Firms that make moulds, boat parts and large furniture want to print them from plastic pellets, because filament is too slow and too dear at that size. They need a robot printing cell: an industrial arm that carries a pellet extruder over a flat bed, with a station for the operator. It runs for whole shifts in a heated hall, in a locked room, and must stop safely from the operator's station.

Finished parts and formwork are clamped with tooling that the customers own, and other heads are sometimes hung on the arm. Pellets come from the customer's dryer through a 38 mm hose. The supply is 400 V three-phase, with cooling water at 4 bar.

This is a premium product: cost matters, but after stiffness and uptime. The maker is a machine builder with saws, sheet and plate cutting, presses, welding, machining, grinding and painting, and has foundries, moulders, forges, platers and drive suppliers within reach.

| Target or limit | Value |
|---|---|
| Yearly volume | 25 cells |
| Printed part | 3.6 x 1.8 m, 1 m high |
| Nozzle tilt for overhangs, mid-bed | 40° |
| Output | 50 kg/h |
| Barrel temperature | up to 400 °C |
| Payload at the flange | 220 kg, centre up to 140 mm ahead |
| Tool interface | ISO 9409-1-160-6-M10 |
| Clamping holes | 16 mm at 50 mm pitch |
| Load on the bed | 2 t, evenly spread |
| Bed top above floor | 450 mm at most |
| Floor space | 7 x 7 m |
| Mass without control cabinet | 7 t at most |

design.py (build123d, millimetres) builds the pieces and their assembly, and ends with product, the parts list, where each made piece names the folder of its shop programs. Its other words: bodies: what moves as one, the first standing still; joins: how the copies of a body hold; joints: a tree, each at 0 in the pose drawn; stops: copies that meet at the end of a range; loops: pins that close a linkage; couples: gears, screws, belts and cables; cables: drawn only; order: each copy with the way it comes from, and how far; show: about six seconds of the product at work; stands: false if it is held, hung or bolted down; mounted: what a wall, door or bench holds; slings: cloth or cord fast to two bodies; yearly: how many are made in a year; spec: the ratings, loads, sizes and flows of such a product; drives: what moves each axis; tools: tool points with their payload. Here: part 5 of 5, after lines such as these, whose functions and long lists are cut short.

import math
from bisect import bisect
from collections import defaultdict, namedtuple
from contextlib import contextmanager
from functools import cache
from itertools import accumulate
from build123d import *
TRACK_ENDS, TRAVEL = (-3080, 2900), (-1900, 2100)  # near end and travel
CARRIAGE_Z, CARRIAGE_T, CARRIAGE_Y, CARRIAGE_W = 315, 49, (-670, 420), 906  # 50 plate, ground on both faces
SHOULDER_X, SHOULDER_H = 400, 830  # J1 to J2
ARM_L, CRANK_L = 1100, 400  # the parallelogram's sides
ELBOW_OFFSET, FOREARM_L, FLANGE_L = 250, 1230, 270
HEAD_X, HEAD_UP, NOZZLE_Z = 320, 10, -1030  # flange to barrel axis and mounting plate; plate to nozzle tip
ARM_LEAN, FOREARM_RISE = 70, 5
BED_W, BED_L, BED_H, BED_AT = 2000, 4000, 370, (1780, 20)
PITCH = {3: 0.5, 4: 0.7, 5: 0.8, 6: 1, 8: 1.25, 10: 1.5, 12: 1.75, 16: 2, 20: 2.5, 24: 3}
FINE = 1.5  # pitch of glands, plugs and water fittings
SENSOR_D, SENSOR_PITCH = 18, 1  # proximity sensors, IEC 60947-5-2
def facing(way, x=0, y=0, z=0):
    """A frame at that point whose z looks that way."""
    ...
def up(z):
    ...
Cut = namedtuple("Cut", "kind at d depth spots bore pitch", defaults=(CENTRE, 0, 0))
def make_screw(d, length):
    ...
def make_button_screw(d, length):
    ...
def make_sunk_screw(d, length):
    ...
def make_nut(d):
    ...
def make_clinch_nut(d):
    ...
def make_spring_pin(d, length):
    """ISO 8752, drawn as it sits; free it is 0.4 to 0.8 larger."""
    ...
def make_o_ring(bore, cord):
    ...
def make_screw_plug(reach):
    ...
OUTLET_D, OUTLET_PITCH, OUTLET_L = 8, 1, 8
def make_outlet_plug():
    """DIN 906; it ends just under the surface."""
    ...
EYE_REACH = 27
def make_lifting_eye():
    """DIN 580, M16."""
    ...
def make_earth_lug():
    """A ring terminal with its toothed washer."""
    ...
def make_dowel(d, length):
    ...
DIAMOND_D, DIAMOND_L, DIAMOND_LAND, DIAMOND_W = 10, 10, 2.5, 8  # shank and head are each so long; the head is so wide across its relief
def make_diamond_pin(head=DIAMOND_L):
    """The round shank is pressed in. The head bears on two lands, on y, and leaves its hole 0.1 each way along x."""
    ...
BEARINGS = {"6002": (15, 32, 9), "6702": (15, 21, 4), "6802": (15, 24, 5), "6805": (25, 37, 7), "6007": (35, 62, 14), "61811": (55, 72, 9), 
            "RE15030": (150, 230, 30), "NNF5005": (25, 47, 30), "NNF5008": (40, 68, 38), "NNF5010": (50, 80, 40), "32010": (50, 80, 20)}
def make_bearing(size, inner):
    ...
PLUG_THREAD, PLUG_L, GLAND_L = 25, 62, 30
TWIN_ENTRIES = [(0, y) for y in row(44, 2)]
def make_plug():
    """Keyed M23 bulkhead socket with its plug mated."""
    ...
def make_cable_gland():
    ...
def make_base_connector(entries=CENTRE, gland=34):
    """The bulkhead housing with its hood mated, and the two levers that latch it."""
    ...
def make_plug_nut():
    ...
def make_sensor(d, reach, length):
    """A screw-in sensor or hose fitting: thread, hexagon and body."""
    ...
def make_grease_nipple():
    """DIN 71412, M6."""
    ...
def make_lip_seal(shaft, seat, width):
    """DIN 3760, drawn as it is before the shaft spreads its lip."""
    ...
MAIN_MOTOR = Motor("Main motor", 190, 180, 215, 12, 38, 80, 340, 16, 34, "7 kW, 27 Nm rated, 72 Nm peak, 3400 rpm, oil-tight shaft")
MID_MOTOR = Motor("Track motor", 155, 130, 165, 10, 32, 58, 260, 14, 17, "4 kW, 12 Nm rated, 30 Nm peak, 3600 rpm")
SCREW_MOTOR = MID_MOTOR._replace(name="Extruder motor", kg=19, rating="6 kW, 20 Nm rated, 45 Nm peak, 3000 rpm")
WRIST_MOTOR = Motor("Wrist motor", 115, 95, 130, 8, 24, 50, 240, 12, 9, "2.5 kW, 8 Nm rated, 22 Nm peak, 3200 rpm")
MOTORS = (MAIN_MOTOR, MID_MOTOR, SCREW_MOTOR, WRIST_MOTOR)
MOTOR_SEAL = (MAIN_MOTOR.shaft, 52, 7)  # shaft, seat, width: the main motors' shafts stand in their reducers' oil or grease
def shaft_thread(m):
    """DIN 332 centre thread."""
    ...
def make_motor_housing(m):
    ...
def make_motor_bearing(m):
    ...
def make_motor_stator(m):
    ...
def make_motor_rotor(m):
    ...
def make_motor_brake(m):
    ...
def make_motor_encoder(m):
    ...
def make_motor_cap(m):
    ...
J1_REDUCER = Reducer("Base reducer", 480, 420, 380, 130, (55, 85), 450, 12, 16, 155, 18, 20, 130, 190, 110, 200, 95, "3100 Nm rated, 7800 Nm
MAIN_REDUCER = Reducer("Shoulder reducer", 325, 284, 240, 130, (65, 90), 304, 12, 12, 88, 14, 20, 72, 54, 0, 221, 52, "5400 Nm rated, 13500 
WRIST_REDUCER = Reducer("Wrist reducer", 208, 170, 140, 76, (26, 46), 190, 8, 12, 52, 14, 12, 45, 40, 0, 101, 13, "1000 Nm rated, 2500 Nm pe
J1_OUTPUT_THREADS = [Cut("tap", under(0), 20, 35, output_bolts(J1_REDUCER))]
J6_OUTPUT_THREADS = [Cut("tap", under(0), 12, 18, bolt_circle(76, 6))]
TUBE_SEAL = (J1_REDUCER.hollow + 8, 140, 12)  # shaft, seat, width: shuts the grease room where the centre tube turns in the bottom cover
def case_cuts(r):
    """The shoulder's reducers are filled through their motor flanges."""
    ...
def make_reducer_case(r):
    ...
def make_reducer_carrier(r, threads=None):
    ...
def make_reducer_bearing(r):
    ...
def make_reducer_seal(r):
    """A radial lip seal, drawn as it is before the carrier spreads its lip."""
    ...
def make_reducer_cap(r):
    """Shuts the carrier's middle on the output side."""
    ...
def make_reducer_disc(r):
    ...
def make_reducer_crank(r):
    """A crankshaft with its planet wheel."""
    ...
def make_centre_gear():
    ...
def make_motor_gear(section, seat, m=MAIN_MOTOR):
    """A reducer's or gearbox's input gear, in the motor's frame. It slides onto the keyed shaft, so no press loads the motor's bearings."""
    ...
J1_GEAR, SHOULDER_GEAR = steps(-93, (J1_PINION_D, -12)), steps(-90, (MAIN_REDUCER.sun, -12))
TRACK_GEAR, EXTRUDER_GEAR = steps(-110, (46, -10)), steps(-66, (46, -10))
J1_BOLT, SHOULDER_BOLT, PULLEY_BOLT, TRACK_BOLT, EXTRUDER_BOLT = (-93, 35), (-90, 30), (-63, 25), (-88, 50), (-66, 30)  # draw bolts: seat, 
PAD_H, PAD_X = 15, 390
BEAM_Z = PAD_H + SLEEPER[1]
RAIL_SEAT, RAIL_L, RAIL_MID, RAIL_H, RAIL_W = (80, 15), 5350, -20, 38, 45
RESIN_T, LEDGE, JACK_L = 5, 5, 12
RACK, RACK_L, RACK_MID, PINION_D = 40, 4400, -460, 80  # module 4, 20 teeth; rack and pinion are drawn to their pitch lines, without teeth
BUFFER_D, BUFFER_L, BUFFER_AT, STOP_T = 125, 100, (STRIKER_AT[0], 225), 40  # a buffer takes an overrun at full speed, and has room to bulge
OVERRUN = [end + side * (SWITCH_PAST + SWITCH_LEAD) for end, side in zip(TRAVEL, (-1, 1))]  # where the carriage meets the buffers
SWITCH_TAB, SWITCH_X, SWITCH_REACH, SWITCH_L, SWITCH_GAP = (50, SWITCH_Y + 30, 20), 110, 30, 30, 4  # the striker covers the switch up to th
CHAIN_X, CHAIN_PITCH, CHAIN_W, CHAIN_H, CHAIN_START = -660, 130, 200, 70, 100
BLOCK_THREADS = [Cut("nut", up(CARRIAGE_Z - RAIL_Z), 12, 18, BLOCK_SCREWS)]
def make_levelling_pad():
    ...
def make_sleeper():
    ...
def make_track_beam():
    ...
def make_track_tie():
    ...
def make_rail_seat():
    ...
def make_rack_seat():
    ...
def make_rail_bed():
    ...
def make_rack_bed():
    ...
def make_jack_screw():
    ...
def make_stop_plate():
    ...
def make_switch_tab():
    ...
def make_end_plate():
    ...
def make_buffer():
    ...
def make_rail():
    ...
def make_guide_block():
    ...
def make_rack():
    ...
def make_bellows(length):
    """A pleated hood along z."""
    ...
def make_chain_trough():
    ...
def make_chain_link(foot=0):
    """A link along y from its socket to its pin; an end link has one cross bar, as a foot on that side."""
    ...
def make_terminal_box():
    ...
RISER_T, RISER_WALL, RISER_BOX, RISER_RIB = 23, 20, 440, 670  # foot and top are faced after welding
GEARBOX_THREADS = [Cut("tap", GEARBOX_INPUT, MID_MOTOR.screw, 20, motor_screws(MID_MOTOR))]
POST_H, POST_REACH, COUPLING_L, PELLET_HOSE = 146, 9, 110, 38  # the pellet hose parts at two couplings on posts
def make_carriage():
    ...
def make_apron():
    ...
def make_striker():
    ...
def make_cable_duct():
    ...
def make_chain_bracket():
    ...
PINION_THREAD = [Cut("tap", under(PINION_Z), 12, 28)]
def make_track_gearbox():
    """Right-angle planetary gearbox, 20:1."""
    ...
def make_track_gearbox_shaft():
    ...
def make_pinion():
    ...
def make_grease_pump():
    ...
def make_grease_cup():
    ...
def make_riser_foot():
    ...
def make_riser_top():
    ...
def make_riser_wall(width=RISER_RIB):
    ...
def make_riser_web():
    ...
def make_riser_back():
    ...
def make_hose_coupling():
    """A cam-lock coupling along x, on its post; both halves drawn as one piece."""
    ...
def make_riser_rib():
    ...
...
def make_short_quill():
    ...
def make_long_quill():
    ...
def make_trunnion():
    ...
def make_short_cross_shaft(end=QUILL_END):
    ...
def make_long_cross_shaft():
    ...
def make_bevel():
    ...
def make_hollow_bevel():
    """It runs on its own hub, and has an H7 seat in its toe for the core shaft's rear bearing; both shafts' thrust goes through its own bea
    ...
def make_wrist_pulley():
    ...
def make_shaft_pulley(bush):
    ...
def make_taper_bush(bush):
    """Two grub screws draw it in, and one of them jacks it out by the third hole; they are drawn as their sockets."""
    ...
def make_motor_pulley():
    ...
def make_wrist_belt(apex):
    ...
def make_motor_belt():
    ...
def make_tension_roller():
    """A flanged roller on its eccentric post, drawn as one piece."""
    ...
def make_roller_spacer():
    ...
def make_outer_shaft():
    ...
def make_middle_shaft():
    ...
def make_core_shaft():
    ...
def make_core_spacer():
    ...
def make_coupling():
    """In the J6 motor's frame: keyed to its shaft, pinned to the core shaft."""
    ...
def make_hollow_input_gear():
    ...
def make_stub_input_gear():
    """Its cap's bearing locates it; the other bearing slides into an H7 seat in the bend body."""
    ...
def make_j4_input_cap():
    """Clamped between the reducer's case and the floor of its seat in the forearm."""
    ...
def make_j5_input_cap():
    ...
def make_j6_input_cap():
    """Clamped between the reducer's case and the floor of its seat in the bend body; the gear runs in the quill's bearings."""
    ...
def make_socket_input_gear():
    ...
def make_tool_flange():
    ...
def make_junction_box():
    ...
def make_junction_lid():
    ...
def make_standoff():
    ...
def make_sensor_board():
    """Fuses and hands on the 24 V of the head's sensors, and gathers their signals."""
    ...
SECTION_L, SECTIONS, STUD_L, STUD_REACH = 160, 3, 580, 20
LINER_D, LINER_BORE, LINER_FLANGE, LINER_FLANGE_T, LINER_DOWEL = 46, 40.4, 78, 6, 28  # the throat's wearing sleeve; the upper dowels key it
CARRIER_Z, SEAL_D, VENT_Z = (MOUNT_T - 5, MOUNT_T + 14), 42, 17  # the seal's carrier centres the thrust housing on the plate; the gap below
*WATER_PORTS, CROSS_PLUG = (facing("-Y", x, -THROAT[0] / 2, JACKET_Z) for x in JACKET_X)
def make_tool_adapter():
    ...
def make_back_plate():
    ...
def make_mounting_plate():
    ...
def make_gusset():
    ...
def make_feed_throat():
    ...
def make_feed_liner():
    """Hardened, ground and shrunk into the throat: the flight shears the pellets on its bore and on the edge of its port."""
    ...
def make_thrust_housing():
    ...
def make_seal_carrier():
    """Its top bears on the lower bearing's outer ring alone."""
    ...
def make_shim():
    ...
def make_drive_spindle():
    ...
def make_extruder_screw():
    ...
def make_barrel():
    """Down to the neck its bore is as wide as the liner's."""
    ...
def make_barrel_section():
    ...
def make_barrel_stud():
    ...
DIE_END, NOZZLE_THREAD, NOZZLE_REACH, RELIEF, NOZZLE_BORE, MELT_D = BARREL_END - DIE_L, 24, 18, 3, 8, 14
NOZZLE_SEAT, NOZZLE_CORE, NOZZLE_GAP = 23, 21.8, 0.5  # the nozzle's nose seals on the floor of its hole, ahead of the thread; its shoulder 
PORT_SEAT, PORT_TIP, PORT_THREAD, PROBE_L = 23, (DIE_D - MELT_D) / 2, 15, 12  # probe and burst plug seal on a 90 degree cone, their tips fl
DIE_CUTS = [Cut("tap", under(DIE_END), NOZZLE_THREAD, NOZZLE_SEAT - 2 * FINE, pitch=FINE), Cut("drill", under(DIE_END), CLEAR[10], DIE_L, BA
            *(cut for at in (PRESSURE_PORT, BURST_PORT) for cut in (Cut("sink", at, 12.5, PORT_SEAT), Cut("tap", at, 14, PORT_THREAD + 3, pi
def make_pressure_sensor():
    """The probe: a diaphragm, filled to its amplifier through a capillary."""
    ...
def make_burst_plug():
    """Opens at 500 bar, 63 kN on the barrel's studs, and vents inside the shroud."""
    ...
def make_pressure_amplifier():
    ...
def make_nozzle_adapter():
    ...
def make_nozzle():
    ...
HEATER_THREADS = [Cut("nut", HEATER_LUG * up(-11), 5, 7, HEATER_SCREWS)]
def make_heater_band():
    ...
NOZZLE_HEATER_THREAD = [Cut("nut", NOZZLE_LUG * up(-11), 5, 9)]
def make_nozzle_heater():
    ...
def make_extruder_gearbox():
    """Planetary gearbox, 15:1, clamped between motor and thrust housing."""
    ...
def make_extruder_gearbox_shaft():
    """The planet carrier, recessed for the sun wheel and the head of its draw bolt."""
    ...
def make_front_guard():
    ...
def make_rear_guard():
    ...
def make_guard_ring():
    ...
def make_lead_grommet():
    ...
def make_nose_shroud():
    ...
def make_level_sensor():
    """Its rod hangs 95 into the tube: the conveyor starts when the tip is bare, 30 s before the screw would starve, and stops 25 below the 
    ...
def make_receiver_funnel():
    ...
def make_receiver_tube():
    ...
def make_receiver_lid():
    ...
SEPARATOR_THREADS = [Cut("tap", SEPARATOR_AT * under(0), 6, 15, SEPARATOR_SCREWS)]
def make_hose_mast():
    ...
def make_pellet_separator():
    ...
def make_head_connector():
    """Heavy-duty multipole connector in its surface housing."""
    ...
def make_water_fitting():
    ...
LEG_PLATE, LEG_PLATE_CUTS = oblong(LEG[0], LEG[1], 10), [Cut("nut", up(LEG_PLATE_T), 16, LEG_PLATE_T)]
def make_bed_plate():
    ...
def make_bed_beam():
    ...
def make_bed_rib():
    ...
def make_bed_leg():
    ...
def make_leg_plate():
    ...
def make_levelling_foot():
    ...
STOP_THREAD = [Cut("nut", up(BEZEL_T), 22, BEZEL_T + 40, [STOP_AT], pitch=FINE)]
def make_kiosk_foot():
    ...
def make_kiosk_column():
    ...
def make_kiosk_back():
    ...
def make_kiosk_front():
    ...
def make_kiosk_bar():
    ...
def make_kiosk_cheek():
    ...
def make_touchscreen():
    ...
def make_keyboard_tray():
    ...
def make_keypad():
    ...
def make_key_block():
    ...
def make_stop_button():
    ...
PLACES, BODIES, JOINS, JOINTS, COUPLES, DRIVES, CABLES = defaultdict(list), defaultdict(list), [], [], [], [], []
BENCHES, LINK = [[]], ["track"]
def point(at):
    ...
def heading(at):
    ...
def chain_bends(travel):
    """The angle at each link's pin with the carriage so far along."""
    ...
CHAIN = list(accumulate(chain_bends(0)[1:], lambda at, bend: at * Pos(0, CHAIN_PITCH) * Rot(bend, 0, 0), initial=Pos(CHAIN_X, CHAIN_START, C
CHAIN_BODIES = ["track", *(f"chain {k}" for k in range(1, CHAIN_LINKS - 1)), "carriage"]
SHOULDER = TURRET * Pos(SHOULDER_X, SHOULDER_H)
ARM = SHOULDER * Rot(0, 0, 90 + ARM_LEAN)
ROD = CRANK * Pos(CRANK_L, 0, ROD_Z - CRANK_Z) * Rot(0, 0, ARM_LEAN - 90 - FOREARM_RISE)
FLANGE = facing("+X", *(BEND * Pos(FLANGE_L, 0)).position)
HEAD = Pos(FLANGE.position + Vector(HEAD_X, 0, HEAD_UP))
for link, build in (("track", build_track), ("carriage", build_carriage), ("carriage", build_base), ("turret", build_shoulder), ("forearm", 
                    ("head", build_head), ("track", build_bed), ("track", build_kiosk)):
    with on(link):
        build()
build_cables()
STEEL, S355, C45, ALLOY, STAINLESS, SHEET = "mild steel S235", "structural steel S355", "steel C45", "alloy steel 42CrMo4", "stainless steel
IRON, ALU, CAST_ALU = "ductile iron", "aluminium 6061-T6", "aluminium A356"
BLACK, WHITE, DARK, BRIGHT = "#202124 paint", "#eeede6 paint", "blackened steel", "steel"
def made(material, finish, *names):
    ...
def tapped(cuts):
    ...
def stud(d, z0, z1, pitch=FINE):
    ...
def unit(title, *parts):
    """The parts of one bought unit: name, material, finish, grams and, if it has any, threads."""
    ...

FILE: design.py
def motor_unit(m):
    g, paint = 1000 * m.kg, "aluminium" if m is SCREW_MOTOR else BLACK
    return unit(f"AC servo motor {m.square} flange, 400 V, {m.rating}, with 24 V brake and absolute encoder",
                (f"{m.name} housing", "aluminium", paint, 0.2 * g), (f"{m.name} stator", "steel", "copper", 0.42 * g), (f"{m.name} rotor", "steel", BRIGHT, 0.25 * g, tapped([shaft_thread(m)])),
                (f"{m.name} bearing", "steel", BRIGHT, 0.015 * g), (f"{m.name} brake", "steel", BRIGHT, 0.07 * g), (f"{m.name} encoder", "aluminium", "aluminium", 180),
                (f"{m.name} cap", "aluminium", BLACK, 0.025 * g), *[("Main motor seal", "rubber FKM", "black rubber", 14)] * (m is MAIN_MOTOR))


def reducer_unit(r, *more, case=(), carrier=()):
    g = 1000 * r.kg
    return unit(f"cycloidal reducer {r.flange} flange, {r.ratio}:1, {r.rating}",
                (f"{r.name} case", "steel", BLACK, 0.33 * g, *case), (f"{r.name} carrier", "steel", BRIGHT, 0.33 * g, *carrier), (f"{r.name} bearing", "steel", BRIGHT, 0.03 * g),
                (f"{r.name} disc", "steel", BRIGHT, 0.08 * g), (f"{r.name} crank", "steel", BRIGHT, 0.016 * g), (f"{r.name} seal", "rubber FKM", "black rubber", 0.003 * g), *more)


def bearing_unit(size):
    bore, outside, width = BEARINGS[size]
    if size in ("6002", "6802", "6805"):
        return {f"{part} ring {size}": {"bought": f"BEARING {size}"} for part in ("Inner", "Outer")}
    kind, grams = {"N": "sealed double-row roller", "R": "sealed crossed roller", "3": "tapered roller", "6": "sealed ball"}[size[0]], 0.005 * (outside ** 2 - bore ** 2) * width
    return unit(f"{kind} bearing {size}, {bore} x {outside} x {width}", (f"Inner ring {size}", "steel", BRIGHT, 0.3 * grams), (f"Outer ring {size}", "steel", BRIGHT, 0.7 * grams))


STANDARDS = {"Screw": "ISO4762", "Button screw": "ISO7380", "Sunk screw": "ISO10642", "Nut": "ISO4032", "Dowel": "ISO2338", "Clinch nut": "CLINCH", "O-ring": "ORING"}
PIECES = {
    **made(STEEL, BLACK, "Sleeper", "Track beam", "Track tie", "Stop plate", "Switch tab", "Rack seat", "Rail seat", "End plate", "Bed beam", "Bed rib", "Bed leg", "Leg plate",
           "Kiosk foot", "Kiosk column", "Kiosk bar", "Connector plate", "Motor slide"),
    **made(STEEL, WHITE, "Carriage", "Apron", "Cable duct", "Chain bracket", "Riser foot", "Riser top", "Riser wall", "Riser web", "Riser back", "Riser rib"),
    **made(SHEET, BLACK, "Chain trough", "Junction box", "Junction lid", "Kiosk front", "Kiosk back"),
    **made(S355, DARK, "Bed plate", "Striker"),
    **made(IRON, BLACK, "Base", "Turret", "Lower arm", "Crank", "Rear rod", "Elbow lever", "Elbow housing", "Forearm", "Wrist housing", "Bend body"),
    **made(CAST_ALU, BLACK, "Near wrist cover", "Far wrist cover"),
    **made(ALU, BLACK, "Motor plinth", "Elbow shield", "Motor plate", "Motor spacer", "Tool adapter", "Back plate", "Mounting plate", "Gusset"),
    **made(ALU, "aluminium", "J4 input cap", "J5 input cap", "J6 input cap", "Feed throat", "Thrust housing", "Receiver funnel", "Receiver tube", "Receiver lid"),
    **made(ALU, WHITE, "Kiosk cheek"),
    **made(C45, DARK, "Rod pin", "Balancer pin", "Crank journal", "Journal cap", "Pin cap", "Rod cap", "Roller spacer", "Core spacer", "Elbow pin", "Elbow sleeve", "Short quill", "Long quill", "Trunnion", "Short cross shaft", "Long cross shaft",
           "Outer shaft", "Middle shaft", "Coupling", "Tool flange", "Drive spindle", "Seal carrier"),
    **made(C45, BRIGHT, "Core shaft"),
    **made(C45, BLACK, "Motor flange"),
    **made(ALLOY, BRIGHT, "Extruder screw", "Nozzle adapter", "Nozzle"),
    **made("stainless steel 420", BRIGHT, "Barrel", "Barrel section"),
    **made("tool steel O1", BRIGHT, "Feed liner"),
    **made(STAINLESS, "stainless steel", "Front guard", "Rear guard", "Guard ring", "Nose shroud", "Hose mast"),
    **made("FR4", "green", "Sensor board"),
    **{name: {"bought": f"{STANDARDS[kind]} {size}"} for name in PLACES for kind, _, size in [name.rpartition(" ")] if kind in STANDARDS},
    "Standoff": {"bought": "STANDOFF M3x10"},
    **{name: part for size in BEARINGS for name, part in bearing_unit(size).items()},
    **{name: part for m in MOTORS for name, part in motor_unit(m).items()},
    **reducer_unit(J1_REDUCER, ("Centre gear", "steel", BRIGHT, 5000), ("Base input gear", "steel", BRIGHT, 830), ("Centre tube seal", "rubber FKM", "black rubber", 90),
                   case=[tapped(case_cuts(J1_REDUCER))], carrier=[tapped(J1_OUTPUT_THREADS)]),
    **reducer_unit(MAIN_REDUCER, ("Shoulder input gear", "steel", BRIGHT, 780), ("Shoulder reducer cap", "steel", BRIGHT, 40)),
    **reducer_unit(WRIST_REDUCER, ("Flange reducer carrier", "steel", BRIGHT, 4300, tapped(J6_OUTPUT_THREADS)), ("Hollow input gear", "steel", BRIGHT, 730), ("Hollow input seal", "rubber FKM", "black rubber", 3),
                   ("Wrist reducer cap", "steel", BRIGHT, 28), ("Stub input gear", "steel", BRIGHT, 370), ("Socket input gear", "steel", BRIGHT, 840), case=[tapped(case_cuts(WRIST_REDUCER))]),
    **unit("right-angle planetary gearbox 20:1, 800 Nm", ("Track gearbox", "steel", BLACK, 22000, tapped(GEARBOX_THREADS)), ("Track gearbox shaft", "steel", BRIGHT, 7000, tapped(PINION_THREAD)),
           ("Track gearbox input", "steel", BRIGHT, 950)),
    **unit("planetary gearbox 15:1, 650 Nm", ("Extruder gearbox", "steel", "aluminium", 9000), ("Extruder gearbox shaft", "steel", BRIGHT, 2700), ("Extruder gearbox input", "steel", BRIGHT, 360)),
    **unit(f"rack and pinion set, module 4, 20 teeth, {RACK_L} long, hardened", ("Rack", "steel", BRIGHT, 52400), ("Pinion", "steel", BRIGHT, 1200)),
    **unit(f"roller rail guide size 45, {RAIL_L} long, with two flanged blocks", ("Rail", "steel", BRIGHT, 57200), ("Guide block", "steel", BRIGHT, 3200, tapped(BLOCK_THREADS))),
    **unit("steel-filled epoxy levelling resin for guideways, 5 kg pack", ("Rail bed", "resin", "grey plastic", 4480)),
    **unit("steel-filled epoxy levelling resin for guideways, 2 kg pack", ("Rack bed", "resin", "grey plastic", 1990)),
    **unit("set screw ISO 4026 M8 x 12", ("Jack screw", "steel", DARK, 3, stud(8, 0, -JACK_L, PITCH[8]))),
    **unit("floor anchor pad M20, grouted level", ("Levelling pad", "steel", "zinc steel", 900, stud(20, PAD_H, BEAM_Z + 26, PITCH[20]))),
    **unit("levelling foot M16 x 150, 20 kN", ("Levelling foot", "steel", "zinc steel", 650, stud(16, 32, 175, PITCH[16]))),
    **unit(f"end buffer {BUFFER_D} x {BUFFER_L}, M12, 1600 J and 100 kN at 50", ("Buffer", "rubber NR", "black rubber", 1550, stud(12, 0, -16, PITCH[12]))),
    **unit("grease nipple DIN 71412 M6", ("Grease nipple", "steel", "zinc steel", 3, stud(6, 0, -5, PITCH[6]))),
    **unit("ground spacer washer 13.5 x 24 x 6", ("Plinth washer", "steel", DARK, 14)),
    **unit("radial shaft seal 15 x 26 x 7, FKM", ("Lip seal 15", "rubber FKM", "black rubber", 4)),
    **unit("radial shaft seal 42 x 62 x 8, FKM", ("Lip seal 42", "rubber FKM", "black rubber", 22)),
    **unit("radial shaft seal 55 x 68 x 8, FKM", ("Lip seal 55", "rubber FKM", "black rubber", 24)),
    **unit("pleated way cover 900 wide, near end", ("Near bellows", "fabric", "#17181a fabric", 9000)),
    **unit("pleated way cover 900 wide, far end", ("Far bellows", "fabric", "#17181a fabric", 9000)),
    **unit("energy chain link 200 x 70, pitch 130", ("Chain link", "PA6-GF30", "black plastic", 420)),
    **unit("energy chain bracket, fixed end", ("Chain fixed end", "PA6-GF30", "black plastic", 420)),
    **unit("energy chain bracket, moving end", ("Chain moving end", "PA6-GF30", "black plastic", 420)),
    **unit("terminal box 400 V 63 A, IP65, with the cabinet's sockets, four safety sockets, and hose couplings in a room of their own", ("Terminal box", "aluminium", BLACK, 6000)),
    **unit("grease pump 24 V 20 W, 0.5 l", ("Grease pump", "aluminium", "aluminium", 2400), ("Grease cup", "PC", "clear", 180)),
    **unit("gas balancer, bore 66, pulls 12 kN", ("Balancer cylinder", "steel", BLACK, 6500), ("Balancer piston", "steel", "chrome", 2900)),
    **unit("mitre gear module 2.5, 20 teeth, bore 15, hardened", ("Mitre gear", "steel", BRIGHT, 150)),
    **unit("mitre gear module 2.5, 20 teeth, hardened, with a long hub and a splined bore", ("Hollow mitre gear", "steel", BRIGHT, 260)),
    **unit("timing pulley 48-5MGT-25", ("Wrist pulley", "steel", BRIGHT, 870)),
    **unit("timing pulley 32-5MGT-55", ("Motor pulley", "steel", BRIGHT, 640)),
    **unit("timing pulley 48-5MGT-20, flanged, with taper bush 1610-35", ("Outer pulley", "steel", BRIGHT, 400), (OUTER_BUSH.name, "steel", DARK, 280)),
    **unit("timing pulley 48-5MGT-20, flanged, with taper bush 1210-25", ("Middle pulley", "steel", BRIGHT, 550), (MIDDLE_BUSH.name, "steel", DARK, 220)),
    **unit("sealing end cap VK 20 x 4", ("Sealing cap", "rubber NBR", "black rubber", 2)),
    **unit("push-in cap for a 50 hole", ("Window cap", "rubber EPDM", "black rubber", 14)),
    **unit("timing belt 625-5MGT-25, glass cord", ("J5 belt", "rubber CR", "black rubber", 60)),
    **unit("timing belt 500-5MGT-25, glass cord", ("J6 belt", "rubber CR", "black rubber", 48)),
    **unit("timing belt 450-5MGT-20, glass cord", ("Motor belt", "rubber CR", "black rubber", 32)),
    **unit("eccentric toothed tension roller 24-5MGT-25, flanged", ("Tension roller", "steel", BRIGHT, 240)),
    **unit("diamond locating pin, hardened, shank 10 p6 x 10, head 9.95 x 10", ("Diamond pin", "steel", BRIGHT, 10)),
    **unit("diamond locating pin, hardened, shank 10 p6 x 10, head 9.95 x 18", ("Long diamond pin", "steel", BRIGHT, 13)),
    **unit("spring pin ISO 8752 5 x 32", ("Spring pin 5x32", "steel", DARK, 3)),
    **unit("spring pin ISO 8752 12 x 55", ("Spring pin 12x55", "steel", DARK, 31)),
    **unit("shim ring DIN 988 63 x 80 x 0.5", ("Shim", "steel", BRIGHT, 7)),
    **unit("screw plug M12 x 1.5 with captive sealing ring", ("Oil plug", "steel", DARK, 17, stud(12, 0, -12))),
    **unit("taper screw plug DIN 906 M8 x 1", ("Outlet plug", "steel", "zinc steel", 3, stud(OUTLET_D, 0, -OUTLET_L, OUTLET_PITCH))),
    **unit("lifting eye bolt DIN 580 M16", ("Lifting eye", "steel", BLACK, 280, stud(16, 0, -EYE_REACH, PITCH[16]))),
    **unit(f"stud bolt DIN 976 M10 x {STUD_L}, X22CrMoV12-1", ("Barrel stud", "steel", BRIGHT, 300, stud(10, 0, -STUD_L, PITCH[10]))),
    **unit("ring terminal M6 with toothed washer", ("Earth lug", "copper", "tin", 5)),
    **unit("keyed modular connector size 16 B, 690 V 40 A, with earth and signal contacts", ("Base connector", "aluminium", BLACK, 750)),
    **unit("keyed modular connector size 16 B, 690 V 40 A, with two cable entries and modules for power, signals or thermocouples", ("Twin base connector", "aluminium", BLACK, 780)),
    **unit("cable gland M25 x 1.5, for 11 to 18", ("Cable gland", "brass", "nickel", 120, stud(PLUG_THREAD, 0, -12))),
    **unit("keyed M23 bulkhead connector, 12 pins, 160 V 7 A", ("Plug", "brass", "nickel", 150, stud(PLUG_THREAD, 0, -12))),
    **unit("multi-hole grommet 48 x 76, for hoses of 38, 12 and 12", ("Hose grommet", "rubber EPDM", "black rubber", 28)),
    **unit("multi-hole grommet 48 x 76 for a 20 wall, for hoses of 38, 12 and 12", ("Riser grommet", "rubber EPDM", "black rubber", 60)),
    **unit("cam-lock coupling for a 38 hose, on a post M12", ("Hose coupling", "aluminium", BLACK, 520, stud(12, 0, -POST_REACH, PITCH[12]))),
    **unit("split multi-hole bush 115, for twelve lines and a 38 hose", ("Harness bush", "rubber EPDM", "black rubber", 190)),
    **unit("lock nut M25 x 1.5", ("Plug nut", "brass", "nickel", 15, tapped([Cut("nut", up(6), PLUG_THREAD, 6, pitch=FINE)]))),
    **unit("modular connector, 690 V 40 A, with thermocouple and signal contacts", ("Head connector", "aluminium", "aluminium", 900)),
    **unit("inductive proximity sensor M18 x 1, 8 range, 24 V", ("Limit switch", "brass", "nickel", 110, stud(SENSOR_D, 0, -SWITCH_REACH, SENSOR_PITCH))),
    **unit("capacitive rod probe M18 x 1, with a low and a high switch point, 24 V", ("Level sensor", "brass", "nickel", 190, stud(SENSOR_D, 0, -36, SENSOR_PITCH))),
    **unit("thermocouple type J, M8", ("Thermocouple", "stainless steel", "stainless steel", 14, stud(8, 0, -8, PITCH[8]))),
    **unit("melt pressure probe M14 x 1.5, 700 bar, 400 C, with capillary", ("Pressure sensor", "stainless steel", "stainless steel", 45, stud(14, 0, -PORT_THREAD))),
    **unit("remote amplifier of the melt pressure probe, 24 V, 4-20 mA", ("Pressure amplifier", "stainless steel", "stainless steel", 180, stud(8, 0, -9, PITCH[8]))),
    **unit("extruder burst plug M14 x 1.5, 500 bar", ("Burst plug", "stainless steel", "stainless steel", 40, stud(14, 0, -PORT_THREAD))),
    **unit("short screw plug M12 x 1.5 with captive sealing ring", ("Water plug", "brass", "nickel", 13, stud(12, 0, -6))),
    **unit("silicone grommet 20 x 24, for a 10 wall", ("Lead grommet", "silicone", "black rubber", 3)),
    **unit("hose fitting M12 x 1.5 with captive sealing ring", ("Water fitting", "brass", "nickel", 25, stud(12, 0, -7))),
    **unit("ceramic band heater 80 x 150, 230 V 2150 W, with thermal cut-out", ("Heater band", "stainless steel", "stainless steel", 1800, tapped(HEATER_THREADS))),
    **unit("mineral-insulated band heater 78 x 20, 230 V 500 W, with thermal cut-out", ("Nozzle heater", "stainless steel", "stainless steel", 200, tapped(NOZZLE_HEATER_THREAD))),
    **unit("pellet separator for a 38 hose", ("Pellet separator", "aluminium", "aluminium", 1200, tapped(SEPARATOR_THREADS))),
    **unit("panel PC with 21 inch touchscreen, 24 V 60 W", ("Touchscreen", "glass", "#0c0d10 plastic", 6500)),
    **unit("machine control keypad, 24 V 5 W", ("Keypad", "aluminium", BLACK, 3000, tapped(STOP_THREAD)), ("Key block", "ABS", "#b9924f plastic", 20)),
    **unit("flush keyboard tray 454 x 134", ("Keyboard tray", "ABS", "black plastic", 400)),
    **unit("emergency stop button 22 mm, two contacts, 24 V", ("Stop button", "PA6", "red plastic", 50, stud(22, 0, -26))),
}
PIECES["Nozzle"]["threads"] = stud(NOZZLE_THREAD, DIE_END - NOZZLE_GAP + RELIEF, DIE_END + NOZZLE_REACH)
PIECES["Leg plate"]["threads"] = tapped(LEG_PLATE_CUTS)
PIECES["Nozzle adapter"]["threads"] = tapped(DIE_CUTS)


def reach(x, y, z, carriage, screw, tilt=0):
    """The joint values that put the nozzle on a point; the head keeps facing +x, and its tip swings along the track by tilt."""
    tool = Vector(FLANGE_L + HEAD_X, 0, HEAD_UP + NOZZLE_Z).rotate(Axis.X, tilt)
    wrist = Vector(x, y - carriage, z) - tool
    j1 = math.degrees(math.atan2(wrist.Y, wrist.X))
    out, high, fore = math.hypot(wrist.X, wrist.Y) - SHOULDER_X, wrist.Z - SHOULDER.position.Z, math.hypot(FOREARM_L, ELBOW_OFFSET)
    span = math.hypot(out, high)
    arm = math.atan2(high, out) + math.acos((ARM_L ** 2 + span ** 2 - fore ** 2) / (2 * ARM_L * span))
    rise = math.degrees(math.atan2(high - ARM_L * math.sin(arm), out - ARM_L * math.cos(arm)) - math.atan2(ELBOW_OFFSET, FOREARM_L))
    j2 = 90 + ARM_LEAN - math.degrees(arm)
    seen = lambda v: Vector(v).rotate(Axis.X, tilt).rotate(Axis.Z, -j1).rotate(Axis.Y, rise)
    ahead = seen((1, 0, 0))
    j4, j5 = math.degrees(math.atan2(-ahead.Y, ahead.Z)), -math.degrees(math.acos(ahead.X))
    left = seen((0, 1, 0)).rotate(Axis.X, -j4).rotate(Axis.Y, -j5)
    chain = {link: now - then for link, now, then in zip(CHAIN_BODIES, chain_bends(carriage), chain_bends(0)) if link not in ("track", "carriage", "chain 14", "chain 21")}
    angles = {"J1": j1, "J2": j2, "J3": FOREARM_RISE - rise - j2, "J4": j4, "J5": j5 - FOREARM_RISE, "J6": math.degrees(math.atan2(left.Z, left.Y))}
    return {"track": carriage, "screw": screw, **{name: round(value, 2) for name, value in angles.items()}, **chain}


BEAD_Z, STRIDE = BED_H + 5, 2 * CHAIN_PITCH
PATH = [((2300, 0, 800, 0, 0), 1.4), ((2300, 0, BEAD_Z, 0, 0), 0.6), ((2300, -450, BEAD_Z, -STRIDE, 360), 0.5), ((2300, -900, BEAD_Z, -2 * STRIDE, 720), 0.5),
        ((2420, -900, BEAD_Z, -2 * STRIDE, 1080), 0.4), ((2420, -450, BEAD_Z, -STRIDE, 1440), 0.5), ((2420, 0, BEAD_Z, 0, 1800), 0.5), ((2420, 450, BEAD_Z, STRIDE, 2160), 0.5),
        ((2420, 900, BEAD_Z, 2 * STRIDE, 2520), 0.5), ((2300, 900, BEAD_Z, 2 * STRIDE, 2880), 0.4), ((2300, 900, 550, 2 * STRIDE, 2880), 0.3),
        ((2000, 1950, 700, 2 * STRIDE, 2880, 45), 1)]
SHOW = [{"move": reach(*target), "seconds": seconds, "steady": True} for target, seconds in PATH]


def copies(name, piece):
    return [at * piece for at in PLACES[name]]


if __name__ == "__main__":
    assembly = Compound(children=[
        *copies("Levelling pad", make_levelling_pad()),  # Levelling pad
        *copies("Sleeper", make_sleeper()),  # Sleeper
        *copies("Track beam", make_track_beam()),  # Track beam
        *copies("Track tie", make_track_tie()),  # Track tie
        *copies("Stop plate", make_stop_plate()),  # Stop plate
        *copies("Switch tab", make_switch_tab()),  # Switch tab
        *copies("Rack seat", make_rack_seat()),  # Rack seat
        *copies("Rail seat", make_rail_seat()),  # Rail seat
        *copies("End plate", make_end_plate()),  # End plate
        *copies("Nut M20", make_nut(20)),  # Nut M20
        *copies("Buffer", make_buffer()),  # Buffer
        *copies("Limit switch", make_sensor(SENSOR_D, SWITCH_REACH, SWITCH_L)),  # Limit switch
        *copies("Jack screw", make_jack_screw()),  # Jack screw
        *copies("Rail bed", make_rail_bed()),  # Rail bed
        *copies("Rail", make_rail()),  # Rail
        *copies("Guide block", make_guide_block()),  # Guide block
        *copies("Screw M12x40", make_screw(12, 40)),  # Screw M12x40
        *copies("Rack bed", make_rack_bed()),  # Rack bed
        *copies("Screw M12x35", make_screw(12, 35)),  # Screw M12x35
        *copies("Rack", make_rack()),  # Rack
        *copies("Screw M10x50", make_screw(10, 50)),  # Screw M10x50
        *copies("Chain trough", make_chain_trough()),  # Chain trough

        *copies("Button screw M6x12", make_button_screw(6, 12)),  # Button screw M6x12
        *copies("Terminal box", make_terminal_box()),  # Terminal box
        *copies("Striker", make_striker()),  # Striker
        *copies("Carriage", make_carriage()),  # Carriage
        *copies("Screw M16x60", make_screw(16, 60)),  # Screw M16x60
        *copies("Screw M12x50", make_screw(12, 50)),  # Screw M12x50
        *copies("Near bellows", make_bellows(CARRIAGE_Y[0] - TRACK_ENDS[0])),  # Near bellows
        *copies("Far bellows", make_bellows(TRACK_ENDS[1] - CARRIAGE_Y[1])),  # Far bellows
        *copies("Apron", make_apron()),  # Apron
        *copies("Riser foot", make_riser_foot()),  # Riser foot
        *copies("Riser wall", make_riser_wall()),  # Riser wall
        *copies("Riser back", make_riser_back()),  # Riser back
        *copies("Riser web", make_riser_web()),  # Riser web
        *copies("Riser rib", make_riser_rib()),  # Riser rib
        *copies("Riser top", make_riser_top()),  # Riser top
        *copies("Riser grommet", make_hose_grommet(RISER_WALL)),  # Riser grommet
        *copies("Hose coupling", make_hose_coupling()),  # Hose coupling
        *copies("Screw M20x50", make_screw(20, 50)),  # Screw M20x50
        *copies("Track gearbox", make_track_gearbox()),  # Track gearbox
        *copies("Track gearbox shaft", make_track_gearbox_shaft()),  # Track gearbox shaft
        *copies("Pinion", make_pinion()),  # Pinion
        *copies("Pin cap", make_pin_cap()),  # Pin cap
        *copies("Screw M12x30", make_screw(12, 30)),  # Screw M12x30
        *copies("Track motor stator", make_motor_stator(MID_MOTOR)),  # Track motor stator
        *copies("Track motor housing", make_motor_housing(MID_MOTOR)),  # Track motor housing
        *copies("Track motor brake", make_motor_brake(MID_MOTOR)),  # Track motor brake
        *copies("Track motor encoder", make_motor_encoder(MID_MOTOR)),  # Track motor encoder
        *copies("Track motor cap", make_motor_cap(MID_MOTOR)),  # Track motor cap
        *copies("Track motor bearing", make_motor_bearing(MID_MOTOR)),  # Track motor bearing
        *copies("Track motor rotor", make_motor_rotor(MID_MOTOR)),  # Track motor rotor
        *copies("Track gearbox input", make_motor_gear(TRACK_GEAR, TRACK_BOLT[0], MID_MOTOR)),  # Track gearbox input
        *copies("Screw M10x30", make_screw(10, 30)),  # Screw M10x30
        *copies("Cable duct", make_cable_duct()),  # Cable duct
        *copies("Screw M6x12", make_screw(6, 12)),  # Screw M6x12
        *copies("Grease pump", make_grease_pump()),  # Grease pump
        *copies("Grease cup", make_grease_cup()),  # Grease cup
        *copies("Screw M6x16", make_screw(6, 16)),  # Screw M6x16
        *copies("Earth lug", make_earth_lug()),  # Earth lug
        *copies("Chain bracket", make_chain_bracket()),  # Chain bracket
        *copies("Screw M8x20", make_screw(8, 20)),  # Screw M8x20
        *copies("Chain fixed end", make_chain_link(-1)),  # Chain fixed end
        *copies("Chain link", make_chain_link()),  # Chain link
        *copies("Chain moving end", make_chain_link(1)),  # Chain moving end
        *copies("Screw M6x25", make_screw(6, 25)),  # Screw M6x25
        *copies("Nut M6", make_nut(6)),  # Nut M6
        *copies("Screw M6x20", make_screw(6, 20)),  # Screw M6x20
        *copies("Base", make_base()),  # Base
        *copies("Connector plate", make_connector_plate()),  # Connector plate
        *copies("Screw M6x14", make_screw(6, 14)),  # Screw M6x14
        *copies("Base connector", make_base_connector()),  # Base connector
        *copies("Twin base connector", make_base_connector(TWIN_ENTRIES, 30)),  # Twin base connector
        *copies("Screw M4x10", make_screw(4, 10)),  # Screw M4x10
        *copies("Hose grommet", make_hose_grommet(PANEL_T)),  # Hose grommet
        *copies("Centre gear", make_centre_gear()),  # Centre gear
        *copies("Grease nipple", make_grease_nipple()),  # Grease nipple
        *copies("Base reducer case", make_reducer_case(J1_REDUCER)),  # Base reducer case
        *copies("Base reducer seal", make_reducer_seal(J1_REDUCER)),  # Base reducer seal
        *copies("Centre tube seal", make_lip_seal(*TUBE_SEAL)),  # Centre tube seal
        *copies("Base reducer bearing", make_reducer_bearing(J1_REDUCER)),  # Base reducer bearing
        *copies("Base reducer disc", make_reducer_disc(J1_REDUCER)),  # Base reducer disc
        *copies("Base reducer crank", make_reducer_crank(J1_REDUCER)),  # Base reducer crank
        *copies("Base reducer carrier", make_reducer_carrier(J1_REDUCER, J1_OUTPUT_THREADS)),  # Base reducer carrier
        *copies("Turret", make_turret()),  # Turret
        *copies("Harness bush", make_harness_bush()),  # Harness bush
        *copies("Plinth washer", make_plinth_washer()),  # Plinth washer
        *copies("Screw M20x70", make_screw(20, 70)),  # Screw M20x70
        *copies("Motor plinth", make_motor_plinth()),  # Motor plinth
        *copies("Lower arm", make_lower_arm()),  # Lower arm
        *copies("Balancer cylinder", make_balancer_cylinder()),  # Balancer cylinder
        *copies("Balancer piston", make_balancer_piston()),  # Balancer piston
        *copies("Inner ring NNF5005", make_bearing("NNF5005", True)),  # Inner ring NNF5005
        *copies("Outer ring NNF5005", make_bearing("NNF5005", False)),  # Outer ring NNF5005
        *copies("Balancer pin", make_balancer_pin()),  # Balancer pin
        *copies("Inner ring RE15030", make_bearing("RE15030", True)),  # Inner ring RE15030
        *copies("Outer ring RE15030", make_bearing("RE15030", False)),  # Outer ring RE15030
        *copies("Main motor stator", make_motor_stator(MAIN_MOTOR)),  # Main motor stator
        *copies("Main motor housing", make_motor_housing(MAIN_MOTOR)),  # Main motor housing
        *copies("Main motor brake", make_motor_brake(MAIN_MOTOR)),  # Main motor brake
        *copies("Main motor encoder", make_motor_encoder(MAIN_MOTOR)),  # Main motor encoder
        *copies("Main motor cap", make_motor_cap(MAIN_MOTOR)),  # Main motor cap
        *copies("Main motor bearing", make_motor_bearing(MAIN_MOTOR)),  # Main motor bearing
        *copies("Main motor seal", make_lip_seal(*MOTOR_SEAL)),  # Main motor seal
        *copies("Main motor rotor", make_motor_rotor(MAIN_MOTOR)),  # Main motor rotor
        *copies("Base input gear", make_motor_gear(J1_GEAR, J1_BOLT[0])),  # Base input gear
        *copies("Screw M12x70", make_screw(12, 70)),  # Screw M12x70
        *copies("Crank", make_crank()),  # Crank
        *copies("Crank journal", make_crank_journal()),  # Crank journal
        *copies("Journal cap", make_journal_cap()),  # Journal cap
        *copies("Shoulder reducer case", make_reducer_case(MAIN_REDUCER)),  # Shoulder reducer case
        *copies("Shoulder reducer seal", make_reducer_seal(MAIN_REDUCER)),  # Shoulder reducer seal
        *copies("Shoulder reducer bearing", make_reducer_bearing(MAIN_REDUCER)),  # Shoulder reducer bearing
        *copies("Shoulder reducer disc", make_reducer_disc(MAIN_REDUCER)),  # Shoulder reducer disc
        *copies("Shoulder reducer crank", make_reducer_crank(MAIN_REDUCER)),  # Shoulder reducer crank
        *copies("Shoulder reducer carrier", make_reducer_carrier(MAIN_REDUCER)),  # Shoulder reducer carrier
        *copies("Shoulder reducer cap", make_reducer_cap(MAIN_REDUCER)),  # Shoulder reducer cap
        *copies("Screw M20x140", make_screw(20, 140)),  # Screw M20x140
        *copies("O-ring 276x4", make_o_ring(276, 4)),  # O-ring 276x4
        *copies("Motor flange", make_motor_flange()),  # Motor flange
        *copies("Screw M12x120", make_screw(12, 120)),  # Screw M12x120
        *copies("Oil plug", make_screw_plug(12)),  # Oil plug
        *copies("O-ring 174x3", make_o_ring(174, 3)),  # O-ring 174x3
        *copies("Lifting eye", make_lifting_eye()),  # Lifting eye
        *copies("Shoulder input gear", make_motor_gear(SHOULDER_GEAR, SHOULDER_BOLT[0])),  # Shoulder input gear
        *copies("Inner ring NNF5010", make_bearing("NNF5010", inner=True)),  # Inner ring NNF5010
        *copies("Outer ring NNF5010", make_bearing("NNF5010", inner=False)),  # Outer ring NNF5010
        *copies("Elbow housing", make_elbow_housing()),  # Elbow housing
        *copies("Elbow pin", make_elbow_pin()),  # Elbow pin
        *copies("Elbow sleeve", make_elbow_sleeve()),  # Elbow sleeve
        *copies("Screw M16x45", make_screw(16, 45)),  # Screw M16x45
        *copies("Elbow lever", make_elbow_lever()),  # Elbow lever
        *copies("Screw M16x80", make_screw(16, 80)),  # Screw M16x80
        *copies("Rear rod", make_rear_rod()),  # Rear rod
        *copies("Inner ring NNF5008", make_bearing("NNF5008", inner=True)),  # Inner ring NNF5008
        *copies("Outer ring NNF5008", make_bearing("NNF5008", inner=False)),  # Outer ring NNF5008
        *copies("Rod pin", make_rod_pin()),  # Rod pin
        *copies("Rod cap", make_rod_cap()),  # Rod cap
        *copies("Wrist housing", make_wrist_housing()),  # Wrist housing
        *copies("Inner ring 6802", make_bearing("6802", inner=True)),  # Inner ring 6802
        *copies("Outer ring 6802", make_bearing("6802", inner=False)),  # Outer ring 6802
        *copies("Core shaft", make_core_shaft()),  # Core shaft
        *copies("Core spacer", make_core_spacer()),  # Core spacer
        *copies("Inner ring 6702", make_bearing("6702", True)),  # Inner ring 6702
        *copies("Outer ring 6702", make_bearing("6702", False)),  # Outer ring 6702
        *copies("Mitre gear", make_bevel()),  # Mitre gear
        *copies("Spring pin 5x32", make_spring_pin(5, 32)),  # Spring pin 5x32
        *copies("Middle shaft", make_middle_shaft()),  # Middle shaft
        *copies("Hollow mitre gear", make_hollow_bevel()),  # Hollow mitre gear
        *copies("Long quill", make_long_quill()),  # Long quill
        *copies("Long cross shaft", make_long_cross_shaft()),  # Long cross shaft
        *copies("Inner ring 6002", make_bearing("6002", inner=True)),  # Inner ring 6002
        *copies("Outer ring 6002", make_bearing("6002", inner=False)),  # Outer ring 6002
        *copies("Wrist pulley", make_wrist_pulley()),  # Wrist pulley
        *copies("Short quill", make_short_quill()),  # Short quill
        *copies("Short cross shaft", make_short_cross_shaft()),  # Short cross shaft
        *copies("Bend body", make_bend_body()),  # Bend body
        *copies("Trunnion", make_trunnion()),  # Trunnion
        *copies("Screw M6x45", make_screw(6, 45)),  # Screw M6x45
        *copies("Inner ring 61818", make_bearing("61818", inner=True)),  # Inner ring 61818
        *copies("Outer ring 61818", make_bearing("61818", inner=False)),  # Outer ring 61818
        *copies("Socket input gear", make_socket_input_gear()),  # Socket input gear
        *copies("Wrist reducer case", make_reducer_case(WRIST_REDUCER)),  # Wrist reducer case
        *copies("Wrist reducer seal", make_reducer_seal(WRIST_REDUCER)),  # Wrist reducer seal
        *copies("Wrist reducer bearing", make_reducer_bearing(WRIST_REDUCER)),  # Wrist reducer bearing
        *copies("Wrist reducer disc", make_reducer_disc(WRIST_REDUCER)),  # Wrist reducer disc
        *copies("Wrist reducer crank", make_reducer_crank(WRIST_REDUCER)),  # Wrist reducer crank
        *copies("Flange reducer carrier", make_reducer_carrier(WRIST_REDUCER, J6_OUTPUT_THREADS)),  # Flange reducer carrier
        *copies("Wrist reducer cap", make_reducer_cap(WRIST_REDUCER)),  # Wrist reducer cap
        *copies("Screw M8x30", make_screw(8, 30)),  # Screw M8x30
        *copies("Tool flange", make_tool_flange()),  # Tool flange
        *copies("Screw M12x25", make_screw(12, 25)),  # Screw M12x25
        *copies("Stub input gear", make_stub_input_gear()),  # Stub input gear
        *copies("O-ring 164x3", make_o_ring(164, 3)),  # O-ring 164x3
        *copies("J5 input cap", make_j5_input_cap()),  # J5 input cap
        *copies("J6 input cap", make_j6_input_cap()),  # J6 input cap
        *copies("Outlet plug", make_outlet_plug()),  # Outlet plug
        *copies("Lip seal 15", make_lip_seal(*J5_SEAL[:3])),  # Lip seal 15
        *copies("Screw M8x75", make_screw(8, 75)),  # Screw M8x75
        *copies("Hollow input seal", make_lip_seal(35, 42, 4)),  # Hollow input seal
        *copies("Wrist reducer carrier", make_reducer_carrier(WRIST_REDUCER)),  # Wrist reducer carrier
        *copies("Screw M12x80", make_screw(12, 80)),  # Screw M12x80
        *copies("J5 belt", make_wrist_belt(APEX_5)),  # J5 belt
        *copies("J6 belt", make_wrist_belt(APEX_6)),  # J6 belt
        *copies("Roller spacer", make_roller_spacer()),  # Roller spacer
        *copies("Tension roller", make_tension_roller()),  # Tension roller
        *copies("Screw M8x100", make_screw(8, 100)),  # Screw M8x100
        *copies("Screw M8x40", make_screw(8, 40)),  # Screw M8x40
        *copies("Near wrist cover", make_near_wrist_cover()),  # Near wrist cover
        *copies("Screw M5x16", make_screw(5, 16)),  # Screw M5x16
        *copies("Far wrist cover", make_far_wrist_cover()),  # Far wrist cover
        *copies("Outer shaft", make_outer_shaft()),  # Outer shaft
        *copies("Hollow input gear", make_hollow_input_gear()),  # Hollow input gear
        *copies("J4 input cap", make_j4_input_cap()),  # J4 input cap
        *copies("Inner ring 61811", make_bearing("61811", True)),  # Inner ring 61811
        *copies("Outer ring 61811", make_bearing("61811", False)),  # Outer ring 61811
        *copies("Lip seal 55", make_lip_seal(*J4_SEAL[:3])),  # Lip seal 55
        *copies("Forearm", make_forearm()),  # Forearm
        *copies("Screw M8x70", make_screw(8, 70)),  # Screw M8x70
        *copies("Inner ring 6007", make_bearing("6007", inner=True)),  # Inner ring 6007
        *copies("Outer ring 6007", make_bearing("6007", inner=False)),  # Outer ring 6007
        *copies("Outer pulley", make_shaft_pulley(OUTER_BUSH)),  # Outer pulley
        *copies("Taper bush 1610", make_taper_bush(OUTER_BUSH)),  # Taper bush 1610
        *copies("Motor belt", make_motor_belt()),  # Motor belt
        *copies("Middle pulley", make_shaft_pulley(MIDDLE_BUSH)),  # Middle pulley
        *copies("Taper bush 1210", make_taper_bush(MIDDLE_BUSH)),  # Taper bush 1210
        *copies("Motor plate", make_motor_plate()),  # Motor plate
        *copies("Motor slide", make_motor_slide()),  # Motor slide
        *copies("Screw M10x40", make_screw(10, 40)),  # Screw M10x40
        *copies("Inner ring 6805", make_bearing("6805", inner=True)),  # Inner ring 6805
        *copies("Outer ring 6805", make_bearing("6805", inner=False)),  # Outer ring 6805
        *copies("Wrist motor stator", make_motor_stator(WRIST_MOTOR)),  # Wrist motor stator
        *copies("Wrist motor housing", make_motor_housing(WRIST_MOTOR)),  # Wrist motor housing
        *copies("Wrist motor brake", make_motor_brake(WRIST_MOTOR)),  # Wrist motor brake
        *copies("Wrist motor encoder", make_motor_encoder(WRIST_MOTOR)),  # Wrist motor encoder
        *copies("Wrist motor cap", make_motor_cap(WRIST_MOTOR)),  # Wrist motor cap
        *copies("Wrist motor bearing", make_motor_bearing(WRIST_MOTOR)),  # Wrist motor bearing
        *copies("Wrist motor rotor", make_motor_rotor(WRIST_MOTOR)),  # Wrist motor rotor
        *copies("Motor pulley", make_motor_pulley()),  # Motor pulley
        *copies("Sealing cap", make_sealing_cap()),  # Sealing cap
        *copies("Window cap", make_window_cap()),  # Window cap
        *copies("Screw M8x25", make_screw(8, 25)),  # Screw M8x25
        *copies("Coupling", make_coupling()),  # Coupling
        *copies("Motor spacer", make_motor_spacer()),  # Motor spacer
        *copies("Screw M8x120", make_screw(8, 120)),  # Screw M8x120
        *copies("Junction box", make_junction_box()),  # Junction box
        *copies("Standoff", make_standoff()),  # Standoff
        *copies("Clinch nut M5", make_clinch_nut(5)),  # Clinch nut M5
        *copies("Screw M8x16", make_screw(8, 16)),  # Screw M8x16
        *copies("Sensor board", make_sensor_board()),  # Sensor board
        *copies("Screw M3x6", make_screw(3, 6)),  # Screw M3x6
        *copies("Cable gland", make_cable_gland()),  # Cable gland
        *copies("Plug", make_plug()),  # Plug
        *copies("Plug nut", make_plug_nut()),  # Plug nut
        *copies("Junction lid", make_junction_lid()),  # Junction lid
        *copies("Button screw M5x8", make_button_screw(5, 8)),  # Button screw M5x8
        *copies("Elbow shield", make_elbow_shield()),  # Elbow shield
        *copies("Button screw M6x16", make_button_screw(6, 16)),  # Button screw M6x16
        *copies("Diamond pin", make_diamond_pin()),  # Diamond pin
        *copies("Dowel 10x20", make_dowel(10, 20)),  # Dowel 10x20
        *copies("Tool adapter", make_tool_adapter()),  # Tool adapter
        *copies("Back plate", make_back_plate()),  # Back plate
        *copies("Screw M10x130", make_screw(10, 130)),  # Screw M10x130
        *copies("Hose mast", make_hose_mast()),  # Hose mast
        *copies("Pellet separator", make_pellet_separator()),  # Pellet separator
        *copies("Mounting plate", make_mounting_plate()),  # Mounting plate
        *copies("Pressure amplifier", make_pressure_amplifier()),  # Pressure amplifier
        *copies("Receiver funnel", make_receiver_funnel()),  # Receiver funnel
        *copies("Receiver tube", make_receiver_tube()),  # Receiver tube
        *copies("Receiver lid", make_receiver_lid()),  # Receiver lid
        *copies("Button screw M5x10", make_button_screw(5, 10)),  # Button screw M5x10
        *copies("Level sensor", make_level_sensor()),  # Level sensor
        *copies("Feed throat", make_feed_throat()),  # Feed throat
        *copies("Feed liner", make_feed_liner()),  # Feed liner
        *copies("Dowel 10x28", make_dowel(10, LINER_DOWEL)),  # Dowel 10x28
        *copies("Long diamond pin", make_diamond_pin(LINER_DOWEL - DIAMOND_L)),  # Long diamond pin
        *copies("Water fitting", make_water_fitting()),  # Water fitting
        *copies("Water plug", make_screw_plug(6)),  # Water plug
        *copies("Barrel", make_barrel()),  # Barrel
        *copies("Barrel section", make_barrel_section()),  # Barrel section
        *copies("Barrel stud", make_barrel_stud()),  # Barrel stud
        *copies("Screw M10x200", make_screw(10, 200)),  # Screw M10x200
        *copies("Guard ring", make_guard_ring()),  # Guard ring
        *copies("Lead grommet", make_lead_grommet()),  # Lead grommet
        *copies("Heater band", make_heater_band()),  # Heater band
        *copies("Screw M5x20", make_screw(5, 20)),  # Screw M5x20
        *copies("Thermocouple", make_sensor(8, 8, 25)),  # Thermocouple
        *copies("Nozzle adapter", make_nozzle_adapter()),  # Nozzle adapter
        *copies("Nozzle heater", make_nozzle_heater()),  # Nozzle heater
        *copies("Pressure sensor", make_pressure_sensor()),  # Pressure sensor
        *copies("Burst plug", make_burst_plug()),  # Burst plug
        *copies("Nose shroud", make_nose_shroud()),  # Nose shroud
        *copies("Nut M10", make_nut(10)),  # Nut M10
        *copies("Nozzle", make_nozzle()),  # Nozzle
        *copies("Seal carrier", make_seal_carrier()),  # Seal carrier
        *copies("Lip seal 42", make_lip_seal(SEAL_D, 62, 8)),  # Lip seal 42
        *copies("Drive spindle", make_drive_spindle()),  # Drive spindle
        *copies("Inner ring 32010", make_bearing("32010", inner=True)),  # Inner ring 32010
        *copies("Outer ring 32010", make_bearing("32010", inner=False)),  # Outer ring 32010
        *copies("Extruder screw", make_extruder_screw()),  # Extruder screw
        *copies("Spring pin 12x55", make_spring_pin(12, 55)),  # Spring pin 12x55
        *copies("Shim", make_shim()),  # Shim
        *copies("Thrust housing", make_thrust_housing()),  # Thrust housing
        *copies("Extruder gearbox", make_extruder_gearbox()),  # Extruder gearbox
        *copies("Extruder gearbox shaft", make_extruder_gearbox_shaft()),  # Extruder gearbox shaft
        *copies("Extruder motor stator", make_motor_stator(SCREW_MOTOR)),  # Extruder motor stator
        *copies("Extruder motor housing", make_motor_housing(SCREW_MOTOR)),  # Extruder motor housing
        *copies("Extruder motor brake", make_motor_brake(SCREW_MOTOR)),  # Extruder motor brake
        *copies("Extruder motor encoder", make_motor_encoder(SCREW_MOTOR)),  # Extruder motor encoder
        *copies("Extruder motor cap", make_motor_cap(SCREW_MOTOR)),  # Extruder motor cap
        *copies("Extruder motor bearing", make_motor_bearing(SCREW_MOTOR)),  # Extruder motor bearing
        *copies("Extruder motor rotor", make_motor_rotor(SCREW_MOTOR)),  # Extruder motor rotor
        *copies("Extruder gearbox input", make_motor_gear(EXTRUDER_GEAR, EXTRUDER_BOLT[0], SCREW_MOTOR)),  # Extruder gearbox input
        *copies("Screw M10x120", make_screw(10, 120)),  # Screw M10x120
        *copies("Screw M10x240", make_screw(10, 240)),  # Screw M10x240
        *copies("Gusset", make_gusset()),  # Gusset
        *copies("Front guard", make_front_guard()),  # Front guard
        *copies("Rear guard", make_rear_guard()),  # Rear guard
        *copies("Head connector", make_head_connector()),  # Head connector
        *copies("Bed beam", make_bed_beam()),  # Bed beam
        *copies("Bed rib", make_bed_rib()),  # Bed rib
        *copies("Bed leg", make_bed_leg()),  # Bed leg
        *copies("Leg plate", make_leg_plate()),  # Leg plate
        *copies("Levelling foot", make_levelling_foot()),  # Levelling foot
        *copies("Nut M16", make_nut(16)),  # Nut M16
        *copies("Screw M12x16", make_screw(12, 16)),  # Screw M12x16
        *copies("Bed plate", make_bed_plate()),  # Bed plate
        *copies("Sunk screw M8x20", make_sunk_screw(8, 20)),  # Sunk screw M8x20
        *copies("Kiosk foot", make_kiosk_foot()),  # Kiosk foot
        *copies("Kiosk column", make_kiosk_column()),  # Kiosk column
        *copies("Kiosk back", make_kiosk_back()),  # Kiosk back
        *copies("Kiosk front", make_kiosk_front()),  # Kiosk front
        *copies("Clinch nut M4", make_clinch_nut(4)),  # Clinch nut M4
        *copies("Kiosk bar", make_kiosk_bar()),  # Kiosk bar
        *copies("Kiosk cheek", make_kiosk_cheek()),  # Kiosk cheek
        *copies("Touchscreen", make_touchscreen()),  # Touchscreen
        *copies("Keypad", make_keypad()),  # Keypad
        *copies("Key block", make_key_block()),  # Key block
        *copies("Keyboard tray", make_keyboard_tray()),  # Keyboard tray
        *copies("Button screw M4x12", make_button_screw(4, 12)),  # Button screw M4x12
        *copies("Stop button", make_stop_button()),  # Stop button
    ])

product = {
    "name": "Pellet printing cell: six-axis arm on a track, with extruder, print bed and kiosk",
    "yearly": 25,
    "pieces": PIECES,
    "bodies": dict(BODIES),
    "joins": JOINS,
    "joints": JOINTS,
    "stops": [{"joint": "track", "at": end, "between": ["Striker-1", f"Buffer-{k}"]} for k, end in enumerate(OVERRUN, 1)],
    "loops": [{"between": pair, "at": point(at), "axis": heading(at)} for pair, at in (
        (["rod", "forearm"], ROD * Pos(ARM_L, 0)), (["balancer rod", "lower arm"], ARM * Pos(*ARM_LUG, BALANCER_Z)), (CHAIN_BODIES[-2:], CHAIN[-1] * facing("+X")))],
    "couples": COUPLES,
    "drives": DRIVES,
    "tools": [{"on": "Tool flange-1", "at": point(FLANGE), "payload_kg": 220}],  # with its centre up to 140 from the flange; the head is about 125 kg at 270, three quarters of the wrist's torque
    "slings": [[f"{end} bellows-1", "track", "carriage"] for end in ("Near", "Far")],
    # The controller stands in a cabinet of its own and is left out; its lines end at the track's terminal box, each behind its own breaker.
    # Rails: 400 V three-phase, 63 A from the mains, for eight servo channels; 230 V, 4 x 11 A and 3 A from solid-state relays behind a 30 mA residual-current breaker, for the heaters;
    #   24 V, 20 A from the cabinet's power supply, for brakes, sensors, pump and kiosk. Every 400 V and 230 V cable has an earth core;
    #   track, carriage and head have an earth screw each.
    # Each motor has one cable for its phases, its 24 V brake (1.5 A, the channel's brake output) and its encoder (the channel's feedback input);
    # the cables that go one way together are drawn as one
    #   track: 9 A, 23 A peak; 14 cable through the chain.
    #   J1, J2, J3: 16 A, 43 A peak for 2 s; 22 cable through the chain to base plug 1, then 14 cables through J1.
    #   J4, J5, J6: 5 A, 15 A peak; 20 cable to base plug 2, then 12 cables through J1 and the lower arm.
    #   screw: 13 A, 30 A peak; a screened 16 cable of its own (4 x 2.5 and two pairs) by base plug 3, J1 and the junction box to the head connector, and on to the motor.
    # Heaters: five zones with a relay each; an 18 cable (12 x 2.5) by base plug 3, J1, the junction box and the 40 conduit to the head connector, then 6 leads,
    #   and a 4 lead to the nozzle's band. Any cold zone locks the screw, and 350 bar stops it.
    # Thermocouples (3 leads): head connector, then a screened 12 extension cable of five type J pairs by the junction box, J1 and base plug 4 to five temperature inputs.
    # Level probe and pressure amplifier (5 and 4 leads): head connector, 22 conduit, sensor board (fuse 0.5 A), a screened 10 cable, base plug 4.
    #   Its five cores are 24 V, 0 V, the pressure to a 4-20 mA input, and the low and the high level to a digital input each.
    # Limit switches (6 leads to the terminal box): two safe inputs. Grease pump (6 lead from the track motor's plug): a 24 V, 1 A output.
    # Touchscreen and keypad: 24 V, 3 A and fieldbus in the 16 floor cable. The stop button's two contacts run in it to the safety relay,
    #   which opens the contactors of drives and heaters and drops all brakes. The motors have no fans.
    # The room is the guard: its door switch, area scanner and further stop buttons, and the pendant's enabling switch, plug into the terminal box, two channels each, in series
    #   with the stop button. The drives' safe zone stays within the 7 x 7 m, and ends 200 past the bed's front edge, 570 short of the kiosk; while the door is open they keep to 250 mm/s.
    "cables": CABLES,
    "order": BENCHES[0],
    "show": SHOW,
    "stands": False,  # the track is anchored to the floor, the kiosk is bolted down on site, and the bed stands free
    "mounted": [copy for copy in BODIES["track"] if copy.startswith("Levelling pad")],
    "spec": {"grams": 6246000, "volts": 400, "mates": [["Tool flange-1", "PCD 160"]], "hot": {copy: 400 for copy in BODIES["head"] if copy.startswith(("Heater band", "Nozzle heater"))},
             "flows": [{"of": "water", "bar": 4, "in": point(HEAD * WATER_PORTS[0] * up(22)), "out": point(HEAD * WATER_PORTS[1] * up(22)), "bore": 6}]},
}
